A vehicle maker's body shops need a pneumatic power clamp that swings an arm onto sheet-metal panels and holds them while robots weld. Clamps are bought by framework tender and fitted by outside fixture builders, so any supplier's unit must bolt to existing fixtures and take existing arms. It works in weld spatter and dust, on oil-free air. If the air fails it must keep its grip, yet a fitter must be able to open it from the head end with a hand tool. It reports "open" and "closed" to the cell.

Arms fit 19 mm square shaft ends, 90 mm over the tips, with 15 mm of flat on each. The mounting patterns are centred 60 mm from the shaft toward the tail. Front and rear faces, 12 mm before and 70 mm behind the shaft, have four M8 on 30 × 32 mm and two 8 H7 dowel holes; the sides have four M8 on 55 × 50 mm, centred 35 mm behind the shaft, and two 8 H7, 13 mm behind it. Each pair of dowel holes is 30 mm apart. Air is G1/4; signals are 24 V PNP on an A-coded M12.

The maker machines, grinds, hardens and assembles in house, and buys castings, forgings, extrusions, mouldings, pressings, plating and electronics.

| Target or limit | Value |
|---|---|
| Volume | 1,500 a year |
| Air pressure | 5 bar rated, 6 bar highest |
| Clamping torque at 5 bar | 250 N·m |
| Holding torque without air, on either shaft end alone | 1,000 N·m |
| Opening | 120°, settable down to 45° |
| Time for 120° | 1 s |
| Arm and tooling | 2 kg, 100 to 200 mm out |
| Life at clamping torque | 1 million strokes |
| Mass without arm | 4.5 kg |
| Length × depth, without plugs | 480 × 120 mm |
| Width from shaft to tail | 55 mm |

**Design reasoning**

**Holding 1,000 N·m with no air**

Two torques rule this clamp: 250 N·m made by 5 bar, and 1,000 N·m held by nothing. A cylinder acting straight on a 30 mm crank would need 250/0.03 = 8.3 kN, which at 5 bar is a 146 mm bore. That is deeper than the 120 mm allowed, and it lets go when the air does. I use a toggle: the piston pushes a rod end along a track, and a link turns the crank. As the link comes square to the track its leverage rises without limit, and just past square it locks.

The crank is 30 mm and the track lies 36 mm from the shaft. Opening 120° takes an 80 mm stroke. A 40 mm crank, with link and offset in proportion, would ease every force by a quarter, but the stroke grows by 27 mm, and head and cylinder each grow with it, to more than 480 mm overall. A 20 mm crank would raise the link force from 33 to 50 kN.

When locked, the roller pin stands 0.4 mm past dead centre. At 1,000 N·m the link carries 1,000/0.03 = 33.3 kN, and 33.3 × 0.4/36 = 0.37 kN of that presses the rod end's nose onto the head's top wall. The load itself keeps the clamp shut. Nose, wall and crank hold the 0.4 mm to 0.1 mm.

**A cylinder inside 55 mm**

A round 50 mm bore with 4 mm walls is 58 mm wide, too wide before any tie rods. A flat oval bore of 32 × 68 mm has the same area, 1,956 mm², and its covers are 50 mm wide. It gives 978 N at 5 bar and 1,174 N at 6 bar; the rod side gives 878 N at 5 bar. The price is an oval piston, seal and tube. The tube is a drawn 6063 profile, sawn and hard anodised, which suits 1,500 a year better than milling the bore.

Without friction, 978 N needs a 256 mm lever for 250 N·m, and the toggle passes that in the last half degree. With friction I expect it only in the last 0.1°, so the arm's clamping pads must be shimmed. I estimate 705 N to lock and 590 N to unlock. The lever is shortest fully open, 21.6 mm. Even the rod side then gives 878 × 0.0216 = 19 N·m, against 3.9 N·m for 2 kg at 200 mm.

**Where the 33 kN goes**

No rod bush can take this side force, so a 26 mm roller on each side of the rod end runs on a hardened O1 plate in the housing. At clamping torque each roller presses with 4.2 kN, about 1,100 MPa at the line of contact on steel; bare aluminium would dent. The needles inside are good for about 18 kN static, and at holding torque each roller would see 16.7 kN, with little left for a bending pin. So each ear of the rod end has a ground pad, 0.07 mm off its plate. As the rollers give, the pads land and share the load; I estimate 9 kN then remains on each roller.

The link's bushes see 8.3 kN/(14 × 12 mm) = 50 MPa at every clamping. I doubt that a PTFE lining lasts a million such strokes, so they are hardened 100Cr6, phosphated and greased. The drive shaft turns in 30 × 10 mm steel-backed plain bushes rated at 75 kN. With a side arm at 100 mm, the nearer one takes 16.7 kN from the link and about 16 kN from the arm. Near dead centre the shaft hardly turns, so unlocking takes only about 2 N more than with 25 mm journals.

One 19 mm square must carry the full torque: 1,000,000/(0.208 × 19³) = 701 MPa in shear. Ordinary quenched and tempered steel yields near 520 MPa in shear. I use forged 42CrMo4 tempered to 54 HRC, about 980 MPa, and run the flats out in R3. A forging suits the shape, a lever across a long shaft, and I expect 1,500 a year to pay for its die.

**Two halves**

The head splits along the plane in which rod, link and crank move. The link force then runs within each half, from roller to bearing, and hardly loads the seam. The split also lets the toggle be laid in complete. I mill the halves from 7075 plate. A die casting would save chips, but its alloy yields at about a third of this, and bearing seats, tracks and dowel holes would need machining anyway. Six M5 screws and two dowels join them.

On the rear, the mounting face is raised by 4 mm. Without that, one M8 hole in each half would break into the plate's seat.

A case-hardened stop lies across both halves and meets a flat on the crank. Two set screws move it up to 0.4 mm either way; tightened with the toggle locked, they take out all play.

**Opening, by air and by hammer**

A bought M20 hydraulic damper in the base cap ends the opening stroke. Screwing it in shortens the stroke from 80 to 42 mm, which is 120° down to 45°. At 6 bar, air brings it 1,053 N × 12 mm = 13 J and a falling arm about 2 J more; it is rated at 40 J.

For release without air, a plunger stands 12 mm out of the top. Struck flush, it pushes the link's eye back over centre and leans the link by 19°; I estimate that 55 N at 150 mm then lifts the arm. It has no spring, and the next closing pushes it out.

**Signals**

Both inductive switches, the board and the M12 plug sit in one moulded cassette in the rear face, potted in clear resin that lets three lamps shine into light pipes in its lid. No cable moves. The closed switch sees a lug on the rod end, the open one a collar on the rod. The cassette slides 0.8 mm either way to set "closed" at 0.3 mm from home, which is no sooner than dead centre.

**Assembly and service**

Link, crank, rod end, rollers and rod are joined first, then laid in the left half with the stop, thrust washers and plunger. The right half closes over them. Rod cover, tie rods and tube follow. The piston is tightened inside the tube, so its oval finds its own angle, and the base cap closes the cylinder. Stop screws, damper, collar and cassette are set last. The cassette is changed as a whole.

**Check against the brief**

- Clamping torque, 250 N·m at 5 bar: to be tested. At the worst tolerances I estimate that unlocking takes 850 of the 878 N available. A few clamps in a hundred, shimmed until they stall, may need up to 7% more than their closing pressure, or the plunger. So the fitting instructions have the shims set with the clamp closing at 4.6 bar: 4.6 × 1.07 = 4.9 bar should then open it. That is barely under 5 bar, so clamps at the worst tolerances must be tried for opening, and for 250 N·m with these shims.
- Holding torque, 1,000 N·m on one end: to be tested. The square has 1.4 on yield in plain torsion. The weakest place is the undercut beside the crank. With 25 mm journals I estimate only 1.1 there with a side arm at 150 mm. At 100 mm the arm's force is half as large again, which could leave 1.1/1.5 = 0.73. If this hard shaft snaps, arm and panel drop, so its journals are 30 mm. The undercut's floor is then 29.4 mm instead of 24.4 mm, and (29.4/24.4)³ = 1.75 times as strong: 0.73 × 1.75 = 1.28. Its radius is smaller for its size, which I expect to cost 5% and leave about 1.2.
- Air pressure: met. At 6 bar the tube's flat walls bend at about 55 MPa, a third of 6063-T6's yield of about 170 MPa.
- Opening: 120° to 45°, met at the shaft. Existing arms must open fully, so the head's sides are plain: a pin standing 5 mm out of each would hold arms closer than 5.5 mm to 110°, and the plunger works without any. A fork arm's bridge must stay 86 mm from the shaft to pass the plunger. Whether existing ones do is open: the buyer must give their sizes, and a closer bridge would need a plunger that stands out less.
- Time of 1 s: to be tested with the cell's valve and flow controls.
- Arm of 2 kg at 200 mm: met, 19 against 3.9 N·m.
- Life: to be tested, above all on the drive shaft's bushes. They are PTFE-lined, and with a side arm at 100 mm the nearer one sees about 32 MPa at each clamping.
- Mass: 3.9 kg estimated, met.
- Length 432 mm with plunger and damper out, depth 108.5 mm over the M12 plug, width 50 mm from shaft to tail: met.
- Shaft ends, mounting patterns, ports and plug: sizes and places met, with 16 mm of flat on each square. Three tolerances aren't in the model yet: H7 and a close position for the side dowel holes, and a fit for the squares, where the general ±0.2 mm could keep an arm off. All must be set before release, the squares' from the arms' drawings.
- Hand release: to be tested. The plunger can stay out when air opens the clamp, so only the red lamp shows the lock.
- Spatter: the mechanism is enclosed, with seals at the shaft and a gasket under the cassette, but the plunger's bore and the seam have no seal. To be tested; if dust gets in, the bore needs a wiper and the seam a sealant.
- Oil-free air: the cylinder is greased at assembly. That this grease lasts a million strokes has to be proved in the life test.
- Volume: a forging die, a die for the tube's profile and one small mould are the main tools. Whether 1,500 a year pays for them isn't shown: tools and pieces must still be costed.

design.py (build123d, millimetres) builds the pieces and their assembly, and ends with product, the parts list, where each made piece names the folder of its shop programs. Its other words: bodies: what moves as one, the first standing still; joins: how the copies of a body hold; joints: a tree, each at 0 in the pose drawn; after: joints that move first; holds_by: the pair that keeps a setting, or hand, or load; flexible: thin and springy; stops: copies that meet at the end of a range; loops: pins that close a linkage; couples: gears, screws, belts and cables; followers: pushed along until they touch; cables: drawn only; order: each copy with the way it comes from, and how far; show: about six seconds of the product at work; stands: false if it is held, hung or bolted down; mounted: what a wall, door or bench holds; part_of: the larger machine; in_place: wound, tied or threaded where it sits; yearly: how many are made in a year; spec: the ratings, loads, sizes and flows of such a product; drives: what moves each axis; tools: tool points with their payload; tolerances: datums, sizes and fits that matter, by piece. Part 1 of 2:

FILE: design.py
"""Enclosed pneumatic toggle clamp, size 50, with a double-ended square shaft and no arm.

Head sizes are given from the drive shaft: u along the rod toward the base, v from the shaft toward the rod,
w across. Pieces of the head have u, v, w as their X, Y, Z; turned pieces and those of the cylinder have their axis on Z.
"""

from math import asin, atan2, cos, degrees, pi, radians, sin, sqrt, tan

from build123d import *


# ---- Toggle
OFFSET = 36  # rod axis from the shaft
CRANK = 30  # crank radius
PIN_D, PIN_BORE = 13.97, 13.94  # both toggle pins, and the holes that they are pressed into
BUSH_BORE, BUSH_SEAT, BUSH_D = 14, 17, 17.03  # hardened pivot bush, as long as the link is thick
BUSH_CLOSING = 0.03  # its bore is ground this much larger, which phosphating and pressing in take up
LINK = OFFSET + BUSH_BORE - PIN_D  # link centres: under load, the pins stand as far apart as rod and shaft
OVER_CENTRE = 0.4  # roller pin past dead centre when locked, held to 0.1 either way
OPENING, LEAST_OPENING = 120, 45  # degrees; the damper in the base sets any angle between them
PIN_U = -CRANK - OVER_CENTRE
STROKE, LEAST_STROKE = [round(sqrt(OFFSET ** 2 - (OFFSET - CRANK * sin(a)) ** 2) - CRANK * cos(a) - PIN_U, 2)
                        for a in (radians(OPENING), radians(LEAST_OPENING))]
FORK_W, FORK_GAP = 20.8, 12.4  # crank and rod end alike
LEAD, RING_EDGE = 0.5, 0.3  # lead-in chamfers of seats and pins, and of rings

# ---- Housing, outside
HALF = 25
TOP, FRONT, REAR = -62, -31, 66
FRONT_R, REAR_R = 24, 27
SLOPE, SLOPE_END, SLOPE_R = 8, -20, 40  # the rear face leans in toward the top
EDGE, SEAM_EDGE = 0.8, 0.3
BASE = 150  # face that carries the cylinder
SHOULDER, MOUNT, MOUNT_L = 33, -12, 55  # recessed front mounting face
HEEL_H, HEEL_L, HEEL_RUN = 6, 8, 20  # step behind it
PAD_V, PAD_L, PAD_RUN = 70, 48, 7  # raised rear mounting face, which gives its holes a floor
LUG_L = 12  # rear lug for the tie rods
BLEND_R, CORNER_R = 5.5, 3  # inside and outside corners
SLOT_W, SLOT_FROM, SLOT_TO, SLOT_EDGE = 11.5, 27.5, 51, 0.5  # pocket round the release plunger
SLOT_DEPTH, SLOT_R, SLOT_RAMP_R = 8, 2.5, 9

# ---- Crank shaft
SQUARE, SQUARE_D, SHAFT_L, TIP_EDGE = 19, 24, 90, 0.8  # 19 mm square drive for standard clamp arms
SQUARE_ROOT_R = 3  # the flats run out to the journal in this radius, and an arm's seat begins beyond it
JOURNAL_D, JOURNAL_LEAD, CENTRE_D = 29.97, 1, 4  # with 60 degree centres
UNDERCUT_R, UNDERCUT_W, UNDERCUT_DEPTH, UNDERCUT_SINK = 0.8, 2.5, 0.3, 0.15  # rounds each journal's root, clear of the thrust washer
UNDERCUT_IN, UNDERCUT_OUT = 15, 3  # its slopes in the journal and in the cheek, in degrees
HUB_R, CRANK_EYE_R = 18.5, 14
FLAT_V, FLAT_END, FLAT_R = -13, -18, 8.5  # flat that meets the closing stop
THROAT, THROAT_TILT, THROAT_R = 13.5, 25, 1  # floor of the crank's fork, parallel to the link at its closest

# ---- Link, rollers and rod end
LINK_T, LINK_R, LINK_WAIST_R = 12, 12, 28
ROLLER_D, ROLLER_BORE, ROLLER_W, ROLLER_PLAY = 26, 18, 10, 0.2
NEEDLE_D, NEEDLE_L = 2, 9.8  # DIN 5402, 25 to a roller
ROLLER_PIN_L, CRANK_PIN_L = FORK_W + 2 * (ROLLER_W + 2 * ROLLER_PLAY), 20.4
KEEPER_D, KEEPER_T, KEEPER_STEM_D, KEEPER_STEM_L, KEEPER_SEAT = 22, 1, 5.03, 6, 5  # caps that keep rollers and needles on their pin
NOSE, NOSE_EDGE, ROD_END_L, ROD_END_H, FORK_DEPTH = 15, 5, 32, 24, 13
# The rollers carry the clamping force alone. From about 400 N m they give enough for a pad on each ear to land on the wear plates,
# so that at the holding torque of 1000 N m each roller bears 9 kN, and its needles 3600 MPa.
BACKUP_L, BACKUP_GAP = 12, 0.07
BACKUP_H = ROLLER_D / 2 - BACKUP_GAP
ROD_THREAD, ROD_THREAD_DEPTH, ROD_GRIP = (12, 1), 14, 12
TARGET_H, CLOSED_TARGET_L, CLOSED_TARGET_W = 15.5, 7, 12  # a lug on the rod end signals "closed"
COLLAR_R, COLLAR_T, COLLAR_FLAG_W, COLLAR_SCREW_L = 10.5, 8, 10, 6  # a collar on the rod signals "open", and is set to the angle
COLLAR_U = PIN_U + ROD_END_L + LEAD

# ---- Housing, inside
WALL = PIN_U - NOSE  # the rod end's nose stops here
WASHER_D, WASHER_T = 42, 1  # shim washer DIN 988
ROOM_DEPTH, ROOM_FRONT, ROOM_R = 11.5, -16, 22
ROOM_FLANK = [(10, ROOM_FRONT), (ROOM_R, 0), (28, 14.5)]  # clears crank and link when open
ROOM_FLANK_END = 56
TRACK_W, TRACK_FROM, TRACK_TO = ROLLER_D + 0.2, PIN_U - 1, PIN_U + STROKE + 2.5  # runs out further than the piston can go
TRACK_DEPTH = ROLLER_PIN_L / 2 + KEEPER_T + ROLLER_PLAY
TRACK_FRONT = OFFSET - TRACK_W / 2
PLATE_T, PLATE_PLAY, PLATE_SEAM_PLAY, PLATE_V = 4.8, 0.1, 0.25, OFFSET + ROLLER_D / 2
PLATE_FROM, PLATE_TO, PLATE_WINDOW, PLATE_LIP = -42, 70, -14, 5
ROOM_REAR = PLATE_V + PLATE_T
LEAD_IN_REACH = 1  # from a lead-in's edge to the point of its vee
LEAD_INS = [(TRACK_FROM, 0, TRACK_FRONT + LEAD_IN_REACH), (PLATE_FROM + LEAD, PLATE_TO, PLATE_V - PLATE_PLAY + LEAD_IN_REACH)]  # from u, to u, at v
STOP_L, STOP_T, STOP_W, STOP_PLAY, STOP_END_PLAY = 20, 7, 36, 0.05, 0.2
STOP_SET, STOP_PRELOAD = 0.4, 0.045  # two set screws move the stop this far either way; it is drawn this far into the crank's flat
STOP_SCREW_U, STOP_SCREW_W, STOP_SCREW_L = -32, 8.5, 10  # under the crank's cheeks
STOP_AT = (-CRANK, FLAT_V - STOP_T / 2)
STOP_FLOOR = FLAT_V - STOP_T - STOP_SET
BEARING_BORE, BEARING_D, BEARING_W = 30, 34, 10  # wrapped plain bush, ISO 3547
SHAFT_SEAL, SHAFT_SEAL_SEAT, SHAFT_SEAL_W, SHAFT_EXIT = (29.5, 1.5), 32.5, 2, 30.4

# ---- Release plunger
PLUNGER_HEAD_D, PLUNGER_EDGE = 11, 0.6
DIMPLE_D, DIMPLE_DEPTH, DIMPLE_SINK = 3.5, 3, 5.5
# A fork arm's bridge stays 86 from the shaft to pass the plunger.
# Struck flush with the top, the plunger leans the link by 19 degrees, and 55 N at 150 mm then lift the arm.
RELEASE, RELEASE_OVER, RELEASE_SPARE = 12, 1, 0.5  # travel in; room beyond that, and outward
PLUNGER_BORE, PLUNGER_D, PLUNGER_FOOT_D, PLUNGER_RELIEF = 8, 7.85, 10, 0.5  # the foot keeps it in the housing
PLUNGER_U = TOP - RELEASE
PLUNGER_L = PIN_U - LINK_R - PLUNGER_U
PLUNGER_HEAD_L, PLUNGER_FOOT_L = SLOT_DEPTH - RELEASE_OVER, NOSE - LINK_R - RELEASE_SPARE
PLUNGER_RELIEFS = [-PLUNGER_HEAD_L - PLUNGER_RELIEF, PLUNGER_FOOT_L + PLUNGER_RELIEF - PLUNGER_L]  # round both shoulders' roots

# ---- Threads (diameter, pitch), screws and dowels
M3, M4, M5, M6, M8 = (3, 0.5), (4, 0.7), (5, 0.8), (6, 1), (8, 1.25)
SEAM_SCREWS = [(-53.5, 14), (-19, 59.8), (25, -21), (100, -4), (141, 14), (141, 58)]
SEAM_SCREW_L, SEAM_HOLE, SEAM_SINK_D, SEAM_SINK, SEAM_THREAD = 30, 5.5, 9, 5.5, 12
DOWELS, DOWEL_D, DOWEL_L, DOWEL_DEPTH = [(-53.5, -1), (116, 10)], 6, 20, 10.5
DOWEL_HOLE, DOWEL_SLIP, DOWEL_FLOAT = 5.98, 6.02, 1  # tight in the left half; in the right, a slip hole and a slot

# ---- Mounting faces: 4 x M8 on 30 x 32 and 2 dowels 8 H7 front and rear, 4 x M8 on 55 x 50 and 2 dowels on each side
MOUNT_U, MOUNT_W, MOUNT_PITCH, MOUNT_THREAD, PILOT_D, PILOT_DEPTH = 60, 15, 32, 12, 8, 10
PAD_THREAD, MOUNT_RUN_OUT = 11, 2  # depth in the rear face; pitches
MOUNT_ROWS = [MOUNT_U - MOUNT_PITCH / 2, MOUNT_U + MOUNT_PITCH / 2]
SIDE_SCREWS = [(MOUNT_U + du, v) for du in (-27.5, 27.5) for v in (10, 60)]
SIDE_PILOTS = [(MOUNT_U + du, 13) for du in (-MOUNT_W, MOUNT_W)]

# ---- Cylinder
BORE_W, BORE_H = 32, 68  # flat oval with the area of a 50 mm bore
TUBE_WALL, TUBE_L = 4, 113
MOUTH_L, MOUTH_ANGLE = 2, 20  # leads the piston's seal into the tube
COVER_H, COVER_T, COVER_R = 80, 20, 4
SPIGOT_H, SPIGOT_PLAY = 4, 0.1
TUBE_SEAL_CORD, TUBE_GROOVE_W, TUBE_GROOVE_DEPTH = 2, 2.9, 1.5
TIE_W, TIE_V, TIE_L, TIE_GRIP, TIE_THREAD = 18.5, 33.5, 175, 11, 14
TIES = [(x, y) for x in (-TIE_W, TIE_W) for y in (-TIE_V, TIE_V)]
M6_HOLE, WASHER_M6_T = 6.6, 1.6
PORT, PORT_DRILL, PORT_THREAD, PORT_DEPTH = (13.157, 1.337), 11.8, 12, 18  # G1/4, ISO 228
PASSAGE_D, PASSAGE_V = 5, 24.5
PISTON_T, PISTON_PLAY, PISTON_GAP = 21, 0.3, 2
PISTON_BORE, PISTON_BORE_DEPTH, PISTON_SINK_D, PISTON_SINK = 10, 10.2, 17, 5  # it turns on the rod until its screw is tight
PISTON_SCREW_L, PISTON_SCREW_HEX, PISTON_SCREW_HEAD, TAIL_SEAL = 25, 10, 4, (6.5, 1.5)
SEAL_Z, SEAL_GROOVE_W, SEAL_GROOVE_DEPTH, SEAL_W = 5.5, 5.4, 3.5, 5
RING_Z, RING_GROOVE_W, RING_GROOVE_DEPTH, RING_W, RING_T = 15, 5.6, 1.65, 5.5, 1.5
ROD_D, ROD_BORE, ROD_LEAD = 15.9, 16, 2  # the rod is ground to this, and chromed
ROD_TAIL_D, ROD_TAIL_L, ROD_TAIL_THREAD = 9.95, 9, 19
ROD_RELIEF = (10.4, 2)  # diameter, width
ROD_FLATS, ROD_FLATS_L = 13, 8
ROD_FLATS_Z = ROD_GRIP + LEAD + STROKE - LEAST_STROKE + (COLLAR_T + M4[0] + ROD_FLATS_L) / 2  # behind the collar's screw at any setting
GLAND_SEAT, GLAND_D, REGISTER_D, GLAND_PILOT_D, GLAND_PILOT_L, ROD_WAY_D = 22, 22.04, 28, 27.9, 15, 22
GLAND_SEAL, GLAND_SEAL_SEAT, GLAND_SEAL_W = (22, 1.5), 24.4, 2
WIPER_GROOVE, ROD_SEAL_GROOVE = (24, -13.5, 4), (22, -7.5, 4.5)  # diameter, start, width
LIP = 0.3  # lips are drawn this far into what they press on
CAP_POCKET, CAP_RIM, CAP_RIB, CAP_BOSS_R, CAP_CORNER, CAP_PORT_W, CAP_FILLET = 12, 3, 4, 15, 13, 18, 3.2
DAMPER_THREAD, DAMPER_L, DAMPER_STROKE, DAMPER_ROD_D, DAMPER_ROD_L, DAMPER_KEY = (20, 1.5), 80, 12, 5, 32, 6
DAMPER_SEAL_D, DAMPER_SEAL_T, DAMPER_NUT, DAMPER_NUT_H = 28, 2.5, 30, 10
PISTON_GROOVES = [(SEAL_Z, SEAL_GROOVE_W, SEAL_GROOVE_DEPTH), (RING_Z, RING_GROOVE_W, RING_GROOVE_DEPTH)]
TUBE_U = BASE + COVER_T
CAP_U = TUBE_U + TUBE_L + COVER_T
PISTON_U = TUBE_U + SPIGOT_H + PISTON_GAP
ROD_U = PIN_U + ROD_END_L - ROD_GRIP
ROD_L = PISTON_U - ROD_U  # tip to the piston's shoulder
PISTON_SCREW_U = PISTON_U + PISTON_T - PISTON_SINK + WASHER_M6_T
DAMPER_U = PISTON_SCREW_U + PISTON_SCREW_HEAD + STROKE  # the screw's head stands proud of the piston, and strikes it

# ---- Sensor cassette: X is u, Z is up from the underside of its lid
LID_T, LID_RECESS, LID_PLAY, LID_R, SKIRT_H, SKIRT_T, ROOT_R, DRAFT = 2, 2, 0.2, 4, 11.5, 1.7, 0.5, 1
LID_V = REAR - LID_RECESS
LID_SET = 0.8  # the cassette slides this far either way under its screws, which sets the "closed" signal
END_PLAY = LID_SET + LID_PLAY
RAIL_FROM, RAIL_W, BOX_FROM, BOX_TO, BOX_W, FLANGE_W, LID_RIM, LID_END = -11, 13.2, 97, 131, 34, 49, 2, 4.5
END_WALL = BOX_TO + END_PLAY  # of the toggle room
GASKET_T, GASKET_SEAT, RESIN_H = 1.5, 1, 11
EAR_U, EAR_W, EAR_D = 20, 12, 10  # ears that hold the rail down beside the closed sensor
LID_SCREWS = [(u, side * w) for u, w in ((EAR_U, EAR_W), (101, 21.5), (127, 21.5)) for side in (-1, 1)]
LID_HOLE, LID_SCREW_L, LID_THREAD = 3.4, 8, 7
SENSOR_L, SENSOR_W, SENSOR_T, SENSOR_TIP, SENSOR_GAP, SENSOR_SCREW = 16, 8, 4.7, 3.5, 1, 8
SENSOR_SINK_D, SENSOR_SINK, PEG_D, PEG_H, PEG_POST_D, LEAD_D = 4.4, 1.9, 2, 1.2, 3, 2
SENSOR_LAP = OVER_CENTRE - 0.1  # "closed" is set to come on no sooner than dead centre
SENSORS = [PIN_U + ROD_END_L - CLOSED_TARGET_L + SENSOR_LAP, COLLAR_U + STROKE + COLLAR_T / 2]  # closed, open
LEAD_GRIPS, GRIP_D, GRIP_H = [(u, -2) for u in (30, 65)], 2.4, 5.5  # posts that pinch the long lead against the skirt
SENSOR_BACK = OFFSET + TARGET_H + SENSOR_GAP + SENSOR_T - LID_V
BOSS_D, BOSS_PILOT, BOSS_FLOOR, TAPPING_D, TAPPING_HOLE = 4.6, 1.7, 0.6, 2.2, 2.4
SENSOR_SCREW_L, BOARD_SCREW_L = 8, 6
PLUG_U, PLUG_THREAD, PLUG_FLAT, PLUG_PLAY = 118, (12, 1), 5.2, 0.1  # M12 A-coded, IEC 61076-2-101
PLUG_HEX, PLUG_COLLAR, PLUG_L, PLUG_NUT, PLUG_NUT_H = 14, 2, 9.5, 15, 2.8
PLUG_PIN_D, PLUG_PIN_HOLE, PLUG_PIN_R = 1, 1.2, 2.5
PLUG_PINS = [(PLUG_PIN_R * cos(radians(a)), PLUG_PIN_R * sin(radians(a))) for a in (-45, 45, 135, 225)]  # pins 1 to 4
BOARD_T, BOARD_TOP, BOARD_FROM, BOARD_TO, BOARD_W, BOARD_R = 1.6, -4.4, -15, 10.5, 29, 2  # X from the plug
BOARD_PARTS_H, BOARD_SKIN = 2.6, 0.1  # parts on its top; copper and mask
BOARD_SCREWS = [(6.5, y) for y in (-11.3, 11.3)]
LAMPS, PIPE_D, PIPE_HOLE, PIPE_L = [(x, 12.2) for x in (-12.5, -7.5, -2.5)], 3, 3.2, 5  # supply, open, closed
SOCKETS = [(-0.7, -8.5, -1), (-10, 9.8, 1)]  # on the board's open side: X, Y, and which way along X the mouth faces; closed, open
SOCKET_SIZE = (7.2, 7, 4.3)  # JST GH with its plug

UP = (Align.CENTER, Align.CENTER, Align.MIN)
DOWN = (Align.CENTER, Align.CENTER, Align.MAX)
CUT = Mode.SUBTRACT


# ---------------------------------------------------------------- features
def bore(d, depth, lead=0):
    """A hole down from each current location, with a lead-in."""
    Cylinder(d / 2, depth, align=DOWN, mode=CUT)
    if lead:
        Cone(d / 2, d / 2 + lead, lead, align=DOWN, mode=CUT)


def tapped(thread, depth, run_out=3):
    """A blind thread, drilled some pitches deeper."""
    d, pitch = thread
    bore(d, depth)
    bore(d - pitch, depth + run_out * pitch)


def facing(origin, out):
    """A place on a face whose outward normal is out."""
    return Plane(origin, z_dir=out).location


def span(x0, x1, y0, y1, mode=Mode.ADD):
    """A rectangle between its limits."""
    with Locations((x0, y0)):
        Rectangle(x1 - x0, y1 - y0, align=Align.MIN, mode=mode)


def round_at(sketch, points, radius):
    """Rounds the corners of a sketch that lie nearest to the points."""
    fillet([sketch.vertices().sort_by_distance((*p, 0))[0] for p in points], radius)


def oval(grow=0):
    """The cylinder's bore, grown on all sides."""
    with BuildSketch() as sketch:
        SlotOverall(BORE_H + 2 * grow, BORE_W + 2 * grow, rotation=90)
    return sketch.sketch


def oval_band(inner, outer):
    with BuildSketch() as sketch:
        add(oval(outer))
        add(oval(inner), mode=CUT)
    return sketch.sketch


def turned(*profile):
    """A solid of revolution about Z from (diameter, z) corners."""
    with BuildPart() as part:
        with BuildSketch(Plane.XZ):
            with BuildLine():
                Polyline([(d / 2, z) for d, z in profile], close=True)
            make_face()
        revolve(axis=Axis.Z)
    return part.part


def ring(inner, outer, width, edge=0):
    """A plain ring about its middle."""
    with BuildPart() as part:
        Cylinder(outer / 2, width)
        Hole(inner / 2)
        if edge:
            chamfer(part.edges().filter_by(GeomType.CIRCLE), edge)
    return part.part


# ---------------------------------------------------------------- housing
def housing_outline():
    heel, lug = SHOULDER + MOUNT_L, BASE - LUG_L
    low, high = OFFSET - COVER_H / 2, OFFSET + COVER_H / 2
    crown = (TOP, REAR - (SLOPE_END - TOP) * tan(radians(SLOPE)))
    waist = (heel + HEEL_L + HEEL_RUN, low)
    pad = [(MOUNT_U + way * PAD_L / 2, PAD_V) for way in (1, -1)]
    foot = [(MOUNT_U + way * (PAD_L / 2 + PAD_RUN), REAR) for way in (1, -1)]
    with BuildSketch() as sketch:
        Polygon((TOP, FRONT), (SHOULDER, FRONT), (SHOULDER, MOUNT), (heel, MOUNT), (heel, MOUNT - HEEL_H),
                (heel + HEEL_L, MOUNT - HEEL_H), waist, (BASE, low), (BASE, high), (lug, high), (lug, REAR),
                foot[0], *pad, foot[1], (SLOPE_END, REAR), crown, align=None)
        round_at(sketch, [(TOP, FRONT)], FRONT_R)
        round_at(sketch, [crown], REAR_R)
        round_at(sketch, [(SLOPE_END, REAR)], SLOPE_R)
        round_at(sketch, [waist, (lug, REAR), (heel + HEEL_L, MOUNT - HEEL_H), *foot], BLEND_R)
        round_at(sketch, [(SHOULDER, FRONT), (lug, high), *pad], CORNER_R)
    return sketch.sketch


def toggle_room():
    corners = [(END_WALL, TRACK_FRONT), (END_WALL, ROOM_REAR), (WALL, ROOM_REAR), (WALL, ROOM_FRONT)]
    with BuildSketch() as sketch:
        Polygon(*ROOM_FLANK, (ROOM_FLANK_END, TRACK_FRONT), *corners, align=None)
        round_at(sketch, corners + [ROOM_FLANK[-1]], BLEND_R)
        Circle(ROOM_R)
    return sketch.sketch


def roller_track():
    with BuildSketch() as sketch:
        with Locations(((TRACK_FROM + TRACK_TO) / 2, OFFSET)):
            SlotCenterToCenter(TRACK_TO - TRACK_FROM, TRACK_W)
    return sketch.sketch


def plate_seat():
    """A slot whose two ends hold the wear plate; between them it is open to the track."""
    width = PLATE_T + PLATE_PLAY
    with BuildSketch() as sketch:
        with Locations(((PLATE_FROM + PLATE_TO) / 2, ROOM_REAR - width / 2)):
            SlotCenterToCenter(PLATE_TO - PLATE_FROM, width)
        span(TRACK_FROM - PLATE_LIP, TRACK_TO + PLATE_LIP, OFFSET, ROOM_REAR - width / 2)
    return sketch.sketch


def lead_ins():
    """Mouths of two vees, which lead the roller into its track and the wear plate into its seat."""
    with BuildSketch() as sketch:
        for start, end, v in LEAD_INS:
            with Locations(((start + end) / 2, v)):
                SlotCenterToCenter(end - start, 2 * (LEAD_IN_REACH + LEAD))
    return sketch.sketch


def stop_seat():
    with BuildSketch() as sketch:
        with Locations(STOP_AT):
            RectangleRounded(STOP_L + 2 * STOP_PLAY, STOP_T + 2 * STOP_SET, STOP_T / 2)
    return sketch.sketch


def release_pocket():
    floor, air = TOP + SLOT_DEPTH, TOP - SLOT_DEPTH
    with BuildSketch() as sketch:
        Polygon((air, SLOT_FROM - SLOT_EDGE - SLOT_DEPTH), (TOP + SLOT_EDGE, SLOT_FROM), (floor, SLOT_FROM), (floor, SLOT_TO), (air, SLOT_TO), align=None)
        round_at(sketch, [(floor, SLOT_FROM)], SLOT_R)
        round_at(sketch, [(floor, SLOT_TO)], SLOT_RAMP_R)
    return sketch.sketch


def cassette_room():
    start = BOX_FROM - END_PLAY
    with BuildSketch() as sketch:
        span(start, END_WALL, TRACK_FRONT, REAR + 2 * BLEND_R)
        round_at(sketch, [(start, TRACK_FRONT), (END_WALL, TRACK_FRONT)], BLEND_R)
    return sketch.sketch


def cassette_slot():
    with BuildSketch() as sketch:
        span(RAIL_FROM - END_PLAY, BOX_FROM + 2 * BLEND_R, ROOM_REAR - 1.5 * BLEND_R, PAD_V + 1.5 * BLEND_R)
    return sketch.sketch


def tee(rim, end, box_w, radius):
    """The cassette seen from the rear: a narrow rail and a wide box, grown by rim at the rail's sides and by end along u."""
    with BuildSketch() as sketch:
        span(RAIL_FROM - end, PLUG_U, -RAIL_W / 2 - rim, RAIL_W / 2 + rim)
        span(BOX_FROM - end, BOX_TO + end, -box_w / 2, box_w / 2)
        throat = [c for c in sketch.vertices() if c.X > 0 and abs(c.Y) < RAIL_W]
        fillet([c for c in sketch.vertices() if c not in throat], radius)
    return sketch.sketch


def gasket_seat():
    rim = LID_RIM + LID_PLAY
    return tee(rim, LID_END + END_PLAY, BOX_W + 2 * rim, LID_R)


def lid_recess():
    """Seat of the cassette's lid in the rear face, in u and w; the flange's part runs out at both sides."""
    with BuildSketch() as sketch:
        add(tee(LID_RIM + LID_PLAY, LID_END + END_PLAY, 4 * HALF, LID_R))
        with Locations((EAR_U, 0)):
            RectangleRounded(EAR_D + 2 * END_PLAY, 2 * (EAR_W + LID_PLAY) + EAR_D, EAR_D / 2)
    return sketch.sketch


def housing_half():
    """What both halves share. The seam is at Z = 0 and the metal below it."""
    with BuildPart() as half:
        extrude(housing_outline(), -HALF)
        chamfer(half.faces().sort_by(Axis.Z)[0].edges(), EDGE)
        chamfer(half.faces().sort_by(Axis.Z)[-1].edges(), SEAM_EDGE)

        # Rooms for the toggle, the roller, its wear plate and the closing stop
        extrude(toggle_room(), -ROOM_DEPTH, mode=CUT)
        extrude(roller_track(), -TRACK_DEPTH, mode=CUT)
        extrude(plate_seat(), -TRACK_DEPTH, mode=CUT)
        extrude(Pos(0, 0, -ROOM_DEPTH) * lead_ins(), 2 * LEAD, dir=(0, 0, -1), taper=45, mode=CUT)
        extrude(stop_seat(), -STOP_W / 2 - STOP_END_PLAY, mode=CUT)
        with Locations(facing((STOP_SCREW_U, FRONT, -STOP_SCREW_W), (0, -1, 0))):
            bore(M6[0], STOP_FLOOR - FRONT)

        # Shaft: bearing seat, seal seat and exit
        with Locations((0, 0, -ROOM_DEPTH)):
            bore(BEARING_D, BEARING_W, LEAD)
            bore(SHAFT_SEAL_SEAT, BEARING_W + SHAFT_SEAL_W)
            bore(SHAFT_EXIT, HALF)

        # Release plunger: pocket and half bore
        extrude(release_pocket(), -SLOT_W / 2, mode=CUT)
        with Locations(facing((TOP, OFFSET, 0), (-1, 0, 0))):
            bore(PLUNGER_BORE, WALL - TOP)

        # Base: register for the rod bush, and threads for the tie rods
        with Locations(facing((BASE, OFFSET, 0), (1, 0, 0))):
            bore(REGISTER_D, GLAND_PILOT_L + LID_PLAY)
            bore(ROD_WAY_D, BASE - END_WALL + BLEND_R)
        with Locations(facing((BASE, OFFSET - TIE_V, -TIE_W), (1, 0, 0))):
            tapped(M6, LUG_L)
        with Locations(facing((BASE, OFFSET + TIE_V, -TIE_W), (1, 0, 0))):
            bore(M6[0], LUG_L + BLEND_R)

        # Cassette: slot, room, recess, the gasket's seat and threads
        extrude(cassette_slot(), -RAIL_W / 2 - LID_PLAY, mode=CUT)
        extrude(cassette_room(), -BOX_W / 2 - LID_PLAY, mode=CUT)
        extrude(Plane.XZ.offset(-LID_V) * lid_recess(), COVER_H, dir=(0, 1, 0), mode=CUT)
        extrude(Plane.XZ.offset(-LID_V) * gasket_seat(), GASKET_SEAT, dir=(0, -1, 0), mode=CUT)
        with Locations([facing((u, LID_V, w), (0, 1, 0)) for u, w in LID_SCREWS if w < 0]):
            tapped(M3, LID_THREAD)

        # Mounting holes, all blind
        for v, out, depth in ((MOUNT, (0, -1, 0), MOUNT_THREAD), (PAD_V, (0, 1, 0), PAD_THREAD)):
            with Locations([facing((u, v, -MOUNT_W), out) for u in MOUNT_ROWS]):
                tapped(M8, depth, MOUNT_RUN_OUT)
            with Locations(facing((MOUNT_U, v, -MOUNT_W), out)):
                bore(PILOT_D, PILOT_DEPTH, LEAD)
        with Locations([facing((u, v, -HALF), (0, 0, -1)) for u, v in SIDE_SCREWS]):
            tapped(M8, MOUNT_THREAD, MOUNT_RUN_OUT)
        with Locations([facing((u, v, -HALF), (0, 0, -1)) for u, v in SIDE_PILOTS]):
            bore(PILOT_D, PILOT_DEPTH, LEAD)
    return half.part


def make_left_half():
    with BuildPart() as half:
        add(housing_half())
        with Locations(SEAM_SCREWS):
            tapped(M5, SEAM_THREAD)
        with Locations(DOWELS):
            bore(DOWEL_HOLE, DOWEL_DEPTH, LEAD)
    return half.part


def dowel_slot():
    (u0, v0), (u1, v1) = DOWELS
    with BuildSketch() as sketch:
        with Locations((u1, v1)):
            SlotCenterToCenter(DOWEL_FLOAT, DOWEL_SLIP, rotation=degrees(atan2(v1 - v0, u1 - u0)))
    return sketch.sketch


def make_right_half():
    with BuildPart() as half:
        add(mirror(housing_half(), Plane.XY, mode=Mode.PRIVATE))
        with Locations([(u, v, HALF) for u, v in SEAM_SCREWS]):
            bore(SEAM_HOLE, HALF)
            bore(SEAM_SINK_D, SEAM_SINK)
        with Locations(facing((*DOWELS[0], 0), (0, 0, -1))):
            bore(DOWEL_SLIP, DOWEL_DEPTH, LEAD)
        extrude(dowel_slot(), DOWEL_DEPTH, mode=CUT)
        chamfer(half.edges().filter_by_position(Axis.Z, 0, 0).sort_by_distance((*DOWELS[1], 0))[:4], LEAD)
    return half.part


def plate_outline():
    """In u and w. Its head reaches the seam, and takes the rod end's pads."""
    with BuildSketch() as sketch:
        span(PLATE_FROM, PLATE_WINDOW, PLATE_SEAM_PLAY, TRACK_DEPTH - PLATE_PLAY)
        span(PLATE_FROM, PLATE_TO, FORK_W / 2, TRACK_DEPTH - PLATE_PLAY)
        round_at(sketch, [(PLATE_WINDOW, FORK_W / 2)], PLATE_T / 2)
    return sketch.sketch


def make_wear_plate():
    with BuildPart() as plate:
        extrude(plate_outline(), PLATE_T / 2, both=True)
    return plate.part


def make_closing_stop():
    with BuildPart() as stop:
        with BuildSketch():
            SlotOverall(STOP_L, STOP_T)
        extrude(amount=STOP_W / 2, both=True)
        chamfer(stop.faces().filter_by(Axis.Z).edges(), LEAD)
    return stop.part


def make_release_plunger():
    """The struck face is at Z = 0; its dimple centres a drift."""
    with BuildPart() as plunger:
        with BuildSketch(Plane.XZ):
            span(0, PLUNGER_HEAD_D / 2, -PLUNGER_HEAD_L, 0)
            span(0, PLUNGER_D / 2, -PLUNGER_L, 0)
            span(0, PLUNGER_FOOT_D / 2, -PLUNGER_L, PLUNGER_FOOT_L - PLUNGER_L)
            with Locations([(PLUNGER_D / 2, z) for z in PLUNGER_RELIEFS]):
                Circle(PLUNGER_RELIEF, mode=CUT)
        revolve(axis=Axis.Z)
        chamfer(plunger.faces().sort_by(Axis.Z)[-1].edges(), PLUNGER_EDGE)
        chamfer(plunger.faces().sort_by(Axis.Z)[0].edges(), LEAD)
        bore(DIMPLE_D, DIMPLE_DEPTH, (DIMPLE_SINK - DIMPLE_D) / 2)
    return plunger.part


# ---------------------------------------------------------------- toggle
def crank_outline():
    """The lever as forged, from the hub to the pin's eye."""
    lean = asin((HUB_R - CRANK_EYE_R) / CRANK)
    hub, eye = [(u - r * sin(lean), r * cos(lean)) for u, r in ((0, HUB_R), (-CRANK, CRANK_EYE_R))]
    with BuildSketch() as sketch:
        with BuildLine():
            ThreePointArc((hub[0], -hub[1]), (HUB_R, 0), hub)
            Line(hub, eye)
            ThreePointArc(eye, (-CRANK - CRANK_EYE_R, 0), (eye[0], -eye[1]))
            Line((eye[0], -eye[1]), (hub[0], -hub[1]))
        make_face()
    return sketch.sketch


def stop_flat():
    """What is milled off the lever's flank."""
    with BuildSketch() as sketch:
        span(-2 * CRANK, FLAT_END + FLAT_R, FLAT_V - CRANK, FLAT_V)
        round_at(sketch, [(FLAT_END + FLAT_R, FLAT_V)], FLAT_R)
    return sketch.sketch


def square_outline():
    with BuildSketch() as sketch:
        Circle(SQUARE_D / 2)
        Rectangle(SQUARE, SQUARE, mode=Mode.INTERSECT)
    return sketch.sketch


def undercut(beyond):
    """The undercut's corners (diameter, z) from the journal to the cheek; both slopes run on until they stand beyond these faces."""
    floor, cheek = JOURNAL_D - 2 * UNDERCUT_DEPTH, FORK_W / 2
    run_in, run_out = [1 / tan(radians(angle)) for angle in (UNDERCUT_IN, UNDERCUT_OUT)]
    return [(JOURNAL_D + 2 * beyond, cheek + UNDERCUT_W + beyond * run_in), (floor, cheek + UNDERCUT_W - UNDERCUT_DEPTH * run_in),
            (floor, cheek - UNDERCUT_SINK), (floor + 2 * (UNDERCUT_SINK + beyond) * run_out, cheek + beyond)]


def make_crank_shaft():
    with BuildPart() as shaft:
        Cylinder(SQUARE_D / 2, SHAFT_L)
        for side in (Plane.XZ, Plane.YZ):
            with BuildSketch(side):
                with GridLocations(2 * SQUARE, 4 * HALF, 2, 2):
                    RectangleRounded(SQUARE, 2 * HALF, SQUARE_ROOT_R)
            extrude(amount=SQUARE, both=True, mode=CUT)
        chamfer([edge for tip in shaft.faces().filter_by(Axis.Z) if abs(tip.center().Z) > HALF + 1 for edge in tip.edges()], TIP_EDGE)
        add(turned((0, -HALF), (JOURNAL_D - JOURNAL_LEAD, -HALF), (JOURNAL_D, JOURNAL_LEAD - HALF),
                   (JOURNAL_D, HALF - JOURNAL_LEAD), (JOURNAL_D - JOURNAL_LEAD, HALF), (0, HALF)))
        extrude(crank_outline(), FORK_W / 2, both=True)
        Cylinder(JOURNAL_D / 2 + UNDERCUT_DEPTH, FORK_W + 2 * UNDERCUT_DEPTH)  # metal for the undercut's radius
        with BuildSketch(Plane.XZ) as groove:
            corners = [(d / 2, z) for d, z in undercut(UNDERCUT_DEPTH)]
            Polygon(*corners, align=None)
            round_at(groove, [corners[2]], UNDERCUT_R)
            mirror(about=Plane.XZ)
        revolve(axis=Axis.Z, mode=CUT)
        extrude(stop_flat(), FORK_W / 2, both=True, mode=CUT)
        with BuildSketch(Plane.XZ.rotated((0, 0, -THROAT_TILT))):
            with Locations((-THROAT - CRANK, 0)):
                RectangleRounded(2 * CRANK, FORK_GAP, THROAT_R)
        extrude(amount=2 * CRANK, both=True, mode=CUT)
        with Locations((-CRANK, 0, FORK_W / 2)):
            bore(PIN_BORE, FORK_W, LEAD)
        with Locations([facing((0, 0, side * SHAFT_L / 2), (0, 0, side)) for side in (-1, 1)]):
            Cone(0, CENTRE_D / 2, CENTRE_D * cos(radians(30)), align=DOWN, mode=CUT)
    return shaft.part


def link_outline():
    """Two eyes and a waist, so that the release plunger bears on the eye alone."""
    lean = asin(LINK / 2 / (LINK_R + LINK_WAIST_R))
    x, y = LINK / 2 - LINK_R * sin(lean), LINK_R * cos(lean)
    with BuildSketch() as sketch:
        with BuildLine():
            for side in (-1, 1):
                ThreePointArc((side * x, y), (side * (LINK / 2 + LINK_R), 0), (side * x, -y))
                SagittaArc((side * x, side * y), (-side * x, side * y), LINK_WAIST_R * (1 - cos(lean)))
        make_face()
    return sketch.sketch


def make_link():
    with BuildPart() as link:
        extrude(link_outline(), LINK_T / 2, both=True)
        with Locations([(x, 0, LINK_T / 2) for x in (-LINK / 2, LINK / 2)]):
            bore(BUSH_SEAT, LINK_T, LEAD)
    return link.part


def make_pivot_bush():
    return ring(BUSH_BORE + BUSH_CLOSING, BUSH_D, LINK_T, RING_EDGE)


def make_track_roller():
    return ring(ROLLER_BORE, ROLLER_D, ROLLER_W, RING_EDGE)


def toggle_pin(length):
    with BuildPart() as pin:
        Cylinder(PIN_D / 2, length)
        chamfer(pin.edges().filter_by(GeomType.CIRCLE), LEAD)
    return pin.part


def make_roller_pin():
    with BuildPart() as pin:
        add(toggle_pin(ROLLER_PIN_L))
        with Locations([facing((0, 0, side * ROLLER_PIN_L / 2), (0, 0, side)) for side in (-1, 1)]):
            bore(KEEPER_SEAT, ROLLER_PIN_L / 2, RING_EDGE)
    return pin.part


def make_roller_cap():
    """Its head lies on the pin's end at Z = 0."""
    with BuildPart() as cap:
        Cylinder(KEEPER_D / 2, KEEPER_T, align=UP)
        Cylinder(KEEPER_STEM_D / 2, KEEPER_STEM_L, align=DOWN)
        ends = cap.faces().sort_by(Axis.Z)
        chamfer(ends[0].edges() + ends[-1].edges(), RING_EDGE)
    return cap.part


def make_crank_pin():
    return toggle_pin(CRANK_PIN_L)


def make_rod_end():
    upright = (Align.MAX, Align.MIN, Align.CENTER)
    with BuildPart() as fork:
        with BuildSketch() as side:
            span(-NOSE, ROD_END_L, -ROD_END_H / 2, ROD_END_H / 2)
            chamfer(side.vertices().group_by(Axis.X)[0], NOSE_EDGE)
            span(-BACKUP_L / 2, BACKUP_L / 2, 0, BACKUP_H)
        extrude(amount=FORK_W / 2, both=True)
        with Locations((ROD_END_L, 0)):
            Box(CLOSED_TARGET_L, TARGET_H, CLOSED_TARGET_W, align=upright)
        with Locations((FORK_DEPTH, -ROD_END_H)):
            Box(2 * ROD_END_L, 2 * ROD_END_H, FORK_GAP, align=upright, mode=CUT)
        with Locations((0, 0, FORK_W / 2)):
            bore(PIN_BORE, FORK_W, LEAD)
        with Locations(facing((ROD_END_L, 0, 0), (1, 0, 0))):
            tapped(ROD_THREAD, ROD_THREAD_DEPTH, 2)
    return fork.part


def collar_outline():
    """A ring with a flag, whose round tip keeps its gap to the sensor if it leans."""
    with BuildSketch() as sketch:
        span(-COLLAR_FLAG_W / 2, COLLAR_FLAG_W / 2, 0, 2 * TARGET_H)
        Circle(TARGET_H, mode=Mode.INTERSECT)
        Circle(COLLAR_R)
    return sketch.sketch


def make_sensor_target():
    with BuildPart() as collar:
        extrude(collar_outline(), COLLAR_T)
        with Locations((0, 0, COLLAR_T)):
            bore(ROD_BORE, COLLAR_T)
        with Locations(facing((0, TARGET_H, COLLAR_T / 2), (0, 1, 0))):
            bore(M4[0], TARGET_H)
    return collar.part


# ---------------------------------------------------------------- cylinder
def make_piston_rod():
    """The tip is at Z = 0. Its shoulder is screwed home on the rod end; a long cone at the tail leads the seals on."""
    (nose, fine), (neck, neck_w), end = ROD_THREAD, ROD_RELIEF, ROD_L + ROD_TAIL_L
    with BuildPart() as rod:
        add(turned((0, 0), (nose - 2 * fine, 0), (nose, fine), (nose, ROD_GRIP - neck_w), (neck, ROD_GRIP - neck_w),
                   (neck, ROD_GRIP), (ROD_D - 2 * LEAD, ROD_GRIP), (ROD_D, ROD_GRIP + LEAD), (ROD_D, ROD_L - ROD_LEAD),
                   (ROD_D - ROD_LEAD, ROD_L), (ROD_TAIL_D, ROD_L), (ROD_TAIL_D, end - RING_EDGE), (ROD_TAIL_D - 2 * RING_EDGE, end), (0, end)))
        with Locations([(0, side * (ROD_FLATS + ROD_D) / 2, ROD_FLATS_Z) for side in (-1, 1)]):
            Box(ROD_D, ROD_D, ROD_FLATS_L, mode=CUT)
        with Locations((0, 0, end)):
            tapped(M6, ROD_TAIL_THREAD)
    return rod.part


def make_piston():
    with BuildPart() as piston:
        extrude(oval(-PISTON_PLAY), PISTON_T)
        chamfer(piston.faces().filter_by(Axis.Z).edges(), LEAD)
        for z, width, depth in PISTON_GROOVES:
            extrude(Pos(0, 0, z) * oval_band(-depth, 0), width / 2, both=True, mode=CUT)
        with Locations(facing((0, 0, 0), (0, 0, -1))):
            bore(PISTON_BORE, PISTON_BORE_DEPTH, RING_EDGE)
        with Locations((0, 0, PISTON_T)):
            bore(PISTON_SINK_D, PISTON_SINK)
            bore(M6_HOLE, PISTON_T)
    return piston.part


def make_cylinder_tube():
    mouth = oval(MOUTH_L * tan(radians(MOUTH_ANGLE)))
    with BuildPart() as tube:
        extrude(oval_band(0, TUBE_WALL), TUBE_L)
        for z, way in ((0, 1), (TUBE_L, -1)):
            extrude(Pos(0, 0, z) * mouth, 2 * MOUTH_L, dir=(0, 0, way), taper=MOUTH_ANGLE, mode=CUT)
    return tube.part


def cover_outline():
    with BuildSketch() as sketch:
        RectangleRounded(2 * HALF, COVER_H, COVER_R)
    return sketch.sketch


def cover_blank():
    """What both covers share. The outer face is at Z = 0, the spigot on top, and the port toward +Y."""
    with BuildPart() as cover:
        extrude(cover_outline(), COVER_T)
        chamfer(cover.faces().filter_by(Axis.Z).edges(), LEAD)
        extrude(Pos(0, 0, COVER_T) * oval(-SPIGOT_PLAY), SPIGOT_H)
        chamfer(cover.faces().sort_by(Axis.Z)[-1].edges(), LEAD)
        extrude(Pos(0, 0, COVER_T) * oval_band(-SPIGOT_PLAY, TUBE_GROOVE_W - SPIGOT_PLAY), -TUBE_GROOVE_DEPTH, mode=CUT)
        with Locations([(x, y, COVER_T) for x, y in TIES]):
            bore(M6_HOLE, COVER_T)
        with Locations(facing((0, COVER_H / 2, COVER_T / 2), (0, 1, 0))):
            bore(PORT[0], PORT_THREAD)
            bore(PORT_DRILL, PORT_DEPTH)
        with Locations((0, PASSAGE_V, COVER_T + SPIGOT_H)):
            bore(PASSAGE_D, COVER_T / 2 + SPIGOT_H)
    return cover.part


def make_rod_cover():
    with BuildPart() as cover:
        add(cover_blank())
        with Locations(facing((0, 0, 0), (0, 0, -1))):
            bore(GLAND_SEAL_SEAT, GLAND_SEAL_W, RING_EDGE)
            bore(GLAND_SEAT, COVER_T + SPIGOT_H)
    return cover.part


def cap_pockets():
    """Four pockets that leave a rim, cross ribs, and bosses for the damper, the port and the tie rods."""
    with BuildSketch() as sketch:
        Rectangle(2 * (HALF - CAP_RIM), COVER_H - 2 * CAP_RIM)
        with GridLocations(2 * HALF, COVER_H, 2, 2):
            RectangleRounded(2 * CAP_CORNER, 2 * CAP_CORNER, BLEND_R, mode=CUT)
        Rectangle(2 * HALF, CAP_RIB, mode=CUT)
        Rectangle(CAP_RIB, COVER_H, mode=CUT)
        span(-CAP_PORT_W / 2, CAP_PORT_W / 2, 0, COVER_H / 2, CUT)
        span(-HALF, HALF, COVER_H / 2 - CAP_CORNER, COVER_H / 2, CUT)
        Circle(CAP_BOSS_R, mode=CUT)
        offset(amount=-CAP_FILLET)
        offset(amount=CAP_FILLET)
    return sketch.sketch


def make_base_cap():
    with BuildPart() as cap:
        add(cover_blank())
        extrude(cap_pockets(), CAP_POCKET, dir=(0, 0, 1), mode=CUT)
        with Locations(facing((0, 0, 0), (0, 0, -1))):
            bore(DAMPER_THREAD[0], COVER_T + SPIGOT_H)
    return cap.part


def make_rod_bush():
    """Its pilot, below Z = 0, holds wiper and seal and centres the cylinder in the head."""
    with BuildPart() as bush:
        Cylinder(GLAND_PILOT_D / 2, GLAND_PILOT_L, align=DOWN)
        Cylinder(GLAND_D / 2, COVER_T, align=UP)
        Hole(ROD_BORE / 2)
        ends = bush.faces().sort_by(Axis.Z)
        chamfer(ends[0].edges() + ends[-1].edges(), LEAD)
        for d, start, width in (WIPER_GROOVE, ROD_SEAL_GROOVE):
            with Locations((0, 0, start)):
                Cylinder(d / 2, width, align=UP, mode=CUT)
    return bush.part


def hex_head(across, height):
    """A hexagon on Z = 0 with its upper corners chamfered."""
    corners = across / cos(radians(30))
    with BuildPart() as head:
        with BuildSketch():
            RegularPolygon(across / 2, 6, major_radius=False)
        extrude(amount=height)
        add(turned((0, 0), (corners + 1, 0), (corners + 1, height - (corners + 2 - across) * tan(radians(30)) / 2),
                   (across - 1, height), (0, height)), mode=Mode.INTERSECT)
    return head.part


def make_tie_rod():
    with BuildPart() as rod:
        Cylinder(M6[0] / 2, TIE_L, align=UP)
        chamfer(rod.edges().filter_by(GeomType.CIRCLE), LEAD)
    return rod.part


# ---------------------------------------------------------------- sensor cassette
def cassette_bosses():
    """Screw bosses under the lid: where each stands and how low it reaches."""
    return [((u + SENSOR_SCREW, 0), SENSOR_BACK) for u in SENSORS] + [((PLUG_U + x, y), BOARD_TOP) for x, y in BOARD_SCREWS]


def plug_section(grow=0):
    """The plug's shank, with the flat that keeps it from turning."""
    d = PLUG_THREAD[0] + 2 * grow
    with BuildSketch() as sketch:
        Circle(d / 2)
        span(PLUG_FLAT + grow, d, -d, d, CUT)
    return sketch.sketch


def trough():
    """The room inside the cassette's skirt."""
    lean = SKIRT_H * tan(radians(DRAFT))
    wall = SKIRT_T - lean
    with BuildPart() as room:
        extrude(Pos(0, 0, -SKIRT_H) * tee(-wall, -wall, BOX_W - 2 * wall, 1 + lean), SKIRT_H, dir=(0, 0, 1), taper=DRAFT)
    return room.part

def make_cassette():
    slope = tan(radians(DRAFT))
    with BuildPart() as cassette:
        extrude(tee(0, 0, BOX_W, SKIRT_T + 1), SKIRT_H, dir=(0, 0, -1), taper=DRAFT)
        add(trough(), mode=CUT)
        with BuildSketch():
            add(tee(LID_RIM, LID_END, FLANGE_W, LID_R))
            with Locations((EAR_U, 0)):
                SlotCenterToCenter(2 * EAR_W, EAR_D, rotation=90)
        extrude(amount=LID_T, dir=(0, 0, 1))
        for place, low in cassette_bosses():
            with Locations(place):
                Cone(BOSS_D / 2 + low * slope, BOSS_D / 2, -low, align=DOWN)
        with Locations([(u, 0) for u in SENSORS]):
            Cone(PEG_POST_D / 2 + SENSOR_BACK * slope, PEG_POST_D / 2, -SENSOR_BACK, align=DOWN)
            Cylinder(PEG_D / 2, PEG_H - SENSOR_BACK, align=DOWN)
        with Locations(LEAD_GRIPS):
            Cone(GRIP_D / 2 - GRIP_H * slope, GRIP_D / 2, GRIP_H, align=DOWN)
        ceiling = cassette.faces().filter_by(lambda face: face.is_inside((BOX_FROM, 0, 0)))[0]
        fillet(ceiling.edges(), ROOT_R)
        for place, low in cassette_bosses():
            with Locations((*place, BOSS_FLOOR)):
                Cone(BOSS_PILOT / 2 + (BOSS_FLOOR - low) * slope / 2, BOSS_PILOT / 2, BOSS_FLOOR - low, align=DOWN, mode=CUT)
        extrude(Pos(PLUG_U, 0) * plug_section(PLUG_PLAY), LID_T, both=True, mode=CUT)
        with Locations([(PLUG_U + x, y, LID_T) for x, y in LAMPS]):
            bore(PIPE_HOLE, LID_T)
        with BuildSketch():
            with Locations(LID_SCREWS):
                SlotCenterToCenter(2 * LID_SET, LID_HOLE)
        extrude(amount=LID_T, mode=CUT)
    return cassette.part


def gasket_outline():
    with BuildSketch() as sketch:
        add(tee(LID_RIM, LID_END, BOX_W + 2 * LID_RIM, LID_R))
        add(tee(0, 0, BOX_W, SKIRT_T + 1), mode=CUT)
    return sketch.sketch


def make_cassette_gasket():
    with BuildPart() as gasket:
        extrude(gasket_outline(), GASKET_T, dir=(0, 0, 1))
    return gasket.part


def make_potting(fittings):
    """Clear resin that fills the trough round its fittings."""
    with BuildPart() as resin:
        add(trough())
        split(bisect_by=Plane.XY.offset(-RESIN_H))
        with BuildSketch(Plane.XY.offset(BOARD_TOP - BOARD_T - BOARD_SKIN)):
            span(PLUG_U + BOARD_FROM, PLUG_U + BOARD_TO, -BOARD_W / 2, BOARD_W / 2)
        extrude(amount=BOARD_SKIN + BOARD_T + BOARD_PARTS_H, mode=CUT)
        add(fittings, mode=CUT)
    return resin.solids().sort_by(SortBy.VOLUME)[-1]


def make_sensor_board():
    with BuildPart() as board:
        with BuildSketch() as sketch:
            span(BOARD_FROM, BOARD_TO, -BOARD_W / 2, BOARD_W / 2)
            fillet(sketch.vertices(), BOARD_R)
            with Locations(BOARD_SCREWS):
                Circle(TAPPING_HOLE / 2, mode=CUT)
            with Locations(PLUG_PINS):
                Circle(PLUG_PIN_HOLE / 2, mode=CUT)
        extrude(amount=BOARD_T)
    return board.part


# ---------------------------------------------------------------- bought parts
def make_housing_screw():
    d, length, head, key = M5[0], SEAM_SCREW_L, 8.5, 4
    with BuildPart() as screw:
        Cylinder(head / 2, d, align=UP)
        Cylinder(d / 2, length, align=DOWN)
        ends = screw.faces().sort_by(Axis.Z)
        chamfer(ends[0].edges() + ends[-1].edges(), d / 10)
        with BuildSketch(Plane.XY.offset(d)):
            RegularPolygon(key / 2, 6, major_radius=False)
        extrude(amount=-0.55 * d, mode=CUT)
    return screw.part


def make_cassette_screw():
    d, length, head, height, key = M3[0], LID_SCREW_L, 5.7, 1.65, 2
    with BuildPart() as screw:
        add(turned((0, -length), (d - 0.7, -length), (d, 0.35 - length), (d, 0), (head, 0), (head, 0.25), (4.6, 1), (2.6, height), (0, height)))
        with BuildSketch(Plane.XY.offset(height)):
            RegularPolygon(key / 2, 6, major_radius=False)
        extrude(amount=-1.1, mode=CUT)
    return screw.part


def make_set_screw(d, length):
    with BuildPart() as screw:
        Cylinder(d / 2, length, align=DOWN)
        chamfer(screw.faces().sort_by(Axis.Z)[0].edges(), d / 10)
        with BuildSketch():
            RegularPolygon(d / 4, 6, major_radius=False)
        extrude(amount=-0.6 * d, mode=CUT)
    return screw.part


def make_piston_screw():
    d = M6[0]
    with BuildPart() as screw:
        Cylinder(d / 2, PISTON_SCREW_L, align=DOWN)
        chamfer(screw.faces().sort_by(Axis.Z)[0].edges(), d / 10)
        add(hex_head(PISTON_SCREW_HEX, PISTON_SCREW_HEAD))
    return screw.part


def make_tapping_screw(length):
    with BuildPart() as screw:
        add(turned((0, -length), (0.4, -length), (TAPPING_D, 1.8 - length), (TAPPING_D, 0), (4.2, 0), (4.2, 1), (2.8, 1.8), (0, 1.8)))
        with Locations((0, 0, 1.8)):
            Box(2, 0.5, 1, align=DOWN, mode=CUT)
            Box(0.5, 2, 1, align=DOWN, mode=CUT)
    return screw.part


def make_nut(d, across, height, collar=0):
    with BuildPart() as nut:
        add(hex_head(across, height))
        if collar:
            add(turned((0, height), (across - 1, height), (across - 2, height + collar), (0, height + collar)))
        Hole(d / 2)
    return nut.part


def make_washer():
    with BuildPart() as washer:
        Cylinder(6, WASHER_M6_T, align=UP)
        Hole(3.2)
    return washer.part


def make_dowel(d, length):
    with BuildPart() as dowel:
        Cylinder(d / 2, length, align=UP)
        chamfer(dowel.edges().filter_by(GeomType.CIRCLE), min(d / 10, 0.8))
    return dowel.part


def make_o_ring(inner, cord):
    with BuildPart() as seal:
        Torus((inner + cord) / 2, cord / 2)
    return seal.part


def make_tube_seal():
    """An O-ring as it lies in its oval groove."""
    grow = TUBE_GROOVE_W / 2 - SPIGOT_PLAY
    with BuildPart() as seal:
        with BuildSketch(Plane.XZ):
            with Locations((BORE_W / 2 + grow, 0)):
                Circle(TUBE_SEAL_CORD / 2)
        sweep(path=oval(grow).wire())
    return seal.part


def make_piston_seal():
    """A ring with a thin lip toward each side, as it lies in its oval groove. Air presses the lips on; at rest they drag about 50 N."""
    root, edge = -SEAL_GROOVE_DEPTH - LIP / 2, SEAL_W / 2
    half = [(root, edge), (-2.4, edge), (-1.5, 0.8), (-0.2, edge), (LIP, edge - 0.4)]
    with BuildPart() as seal:
        with BuildSketch(Plane.XZ):
            with Locations((BORE_W / 2, 0)):
                Polygon(*half, (-0.6, 0), *[(x, -z) for x, z in reversed(half)], align=None)
        sweep(path=oval().wire())
    return seal.part


def make_wear_ring():
    with BuildPart() as band:
        extrude(oval_band(-RING_GROOVE_DEPTH, RING_T - RING_GROOVE_DEPTH), RING_W / 2, both=True)
    return band.part


def make_rod_seal():
    """A U-cup whose lips face the piston."""
    outer, height = ROD_SEAL_GROOVE[0], ROD_SEAL_GROOVE[2] - 0.5
    return turned((ROD_BORE, 0), (outer, 0), (outer + 2 * LIP, height - 1), (outer - 1.4, height), ((outer + ROD_BORE) / 2, height / 2),
                  (ROD_BORE + 1.4, height), (ROD_BORE - 2 * LIP, height - 1))


def make_wiper():
    outer, height = WIPER_GROOVE[0] + 2 * LIP, WIPER_GROOVE[2]
    return turned((ROD_BORE - 2 * LIP, 0), (ROD_BORE + 1, 0), (ROD_BORE + 3, 1), (outer, 1), (outer, height), (ROD_BORE + 1, height))


def make_damper_body():
    """Its stop face is at Z = 0, and a key turns it from behind."""
    d, pitch = DAMPER_THREAD
    with BuildPart() as body:
        Cylinder(d / 2, DAMPER_L, align=UP)
        chamfer(body.edges().filter_by(GeomType.CIRCLE), pitch * 2 / 3)
        Cylinder(DAMPER_ROD_D / 2 + 0.03, DAMPER_ROD_L, align=UP, mode=CUT)
        with BuildSketch(Plane.XY.offset(DAMPER_L)):
            RegularPolygon(DAMPER_KEY / 2, 6, major_radius=False)
        extrude(amount=-DAMPER_KEY, mode=CUT)
    return body.part


def make_sensor():
    """Its back is at Z = 0; it senses downward at the origin, and its lead leaves toward +X."""
    with BuildPart() as sensor:
        with Locations((-SENSOR_TIP, 0)):
            Box(SENSOR_L, SENSOR_W, SENSOR_T, align=(Align.MIN, Align.CENTER, Align.MAX))
        fillet(sensor.edges().filter_by(Axis.Z), 1)
        bore(PEG_D + 0.1, PEG_H + 0.2)
        with Locations(facing((SENSOR_SCREW, 0, -SENSOR_T), (0, 0, -1))):
            bore(TAPPING_HOLE, SENSOR_T)
            bore(SENSOR_SINK_D, SENSOR_SINK)
    return sensor.part


def make_m12_plug():
    d, top = PLUG_THREAD[0], PLUG_COLLAR + PLUG_L
    with BuildPart() as plug:
        add(hex_head(PLUG_HEX, PLUG_COLLAR))
        Cylinder(d / 2, top, align=UP)
        chamfer(plug.faces().sort_by(Axis.Z)[-1].edges(), LEAD)
        extrude(plug_section(), LID_T - BOARD_TOP, dir=(0, 0, -1))
        with Locations((0, 0, top)):
            bore(8.4, PLUG_L - LEAD)
        with Locations((4, 0, top - 1)):
            Box(1, 1.4, PLUG_L - 1, align=DOWN)
        with Locations([(x, y, top - 3) for x, y in PLUG_PINS]):
            Cylinder(PLUG_PIN_D / 2, top - 3 + LID_T - BOARD_TOP + 2 * BOARD_T, align=DOWN)
    return plug.part


def make_light_pipe():
    with BuildPart() as pipe:
        Cylinder(PIPE_D / 2, PIPE_L, align=DOWN)
        Cone(PIPE_D / 2 + 0.4, PIPE_D / 2, 0.5, align=UP)
    return pipe.part


def make_socket():
    with BuildPart() as socket:
        Box(*SOCKET_SIZE, align=UP)
    return socket.part


HEAD = Pos(0, 0, -FRONT) * Location(Plane.YZ)
CASSETTE = HEAD * Pos(0, LID_V) * Rot(-90, 0, 0)
BOARD = Pos(PLUG_U, 0, BOARD_TOP - BOARD_T)  # in the cassette
FLIP = Rot(180, 0, 0)
SIDES = (-1, 1)
ROLLER_AT = FORK_W / 2 + ROLLER_PLAY + ROLLER_W / 2
LINK_AT = HEAD * Pos((PIN_U - CRANK) / 2, OFFSET / 2) * Rot(0, 0, 90 + degrees(asin(OVER_CENTRE / LINK)))


def on_rod(u, way=1):
    """A place on the rod's axis, with Z toward the base, or toward the head if way is -1."""
    return HEAD * Pos(u, OFFSET) * Rot(0, 90 * way, 0)


def at(u, v, w=0):
    return [w, u, v - FRONT]


if __name__ == "__main__":
    roller, roller_cap, plate, tie_rod = make_track_roller(), make_roller_cap(), make_wear_plate(), make_tie_rod()
    bearing, bush = ring(BEARING_BORE, BEARING_D, BEARING_W, RING_EDGE), make_pivot_bush()
    needles = ring(ROLLER_BORE - 2 * NEEDLE_D, ROLLER_BORE, NEEDLE_L)
    thrust_washer, shaft_seal = ring(BEARING_BORE + 0.2, WASHER_D, WASHER_T), make_o_ring(*SHAFT_SEAL)
    tube_seal, tube_seal_z = make_tube_seal(), COVER_T - TUBE_GROOVE_DEPTH / 2
    seam_screw, lid_screw, stop_screw = make_housing_screw(), make_cassette_screw(), make_set_screw(M6[0], STOP_SCREW_L)
    dowel = make_dowel(DOWEL_D, DOWEL_L)
    washer, tie_nut = make_washer(), make_nut(M6[0], 10, 5.2, 1.8)
    stop_back = FLAT_V + STOP_PRELOAD - STOP_T

    # The cassette and what is potted in it
    cassette, board = make_cassette(), BOARD * make_sensor_board()
    sensor, socket, pipe = make_sensor(), make_socket(), make_light_pipe()
    sensor_screw, board_screw = make_tapping_screw(SENSOR_SCREW_L), make_tapping_screw(BOARD_SCREW_L)
    sensors = [Pos(u, 0, SENSOR_BACK) * sensor for u in SENSORS]
    sensor_screws = [Pos(u + SENSOR_SCREW, 0, SENSOR_BACK - SENSOR_T + SENSOR_SINK) * FLIP * sensor_screw for u in SENSORS]
    plug, plug_nut = Pos(PLUG_U, 0, LID_T) * make_m12_plug(), Pos(PLUG_U, 0) * FLIP * make_nut(PLUG_THREAD[0], PLUG_NUT, PLUG_NUT_H)
    pipes = [Pos(PLUG_U + x, y, LID_T) * pipe for x, y in LAMPS]
    sockets = [BOARD * Pos(x, y) * FLIP * socket for x, y, _ in SOCKETS]
    board_screws = [BOARD * Pos(x, y) * FLIP * board_screw for x, y in BOARD_SCREWS]
    potting = make_potting([cassette, plug, plug_nut, *sensors, *pipes, *sockets, *board_screws])

    assembly = Compound(children=[
        HEAD * make_left_half(),  # Left half-1
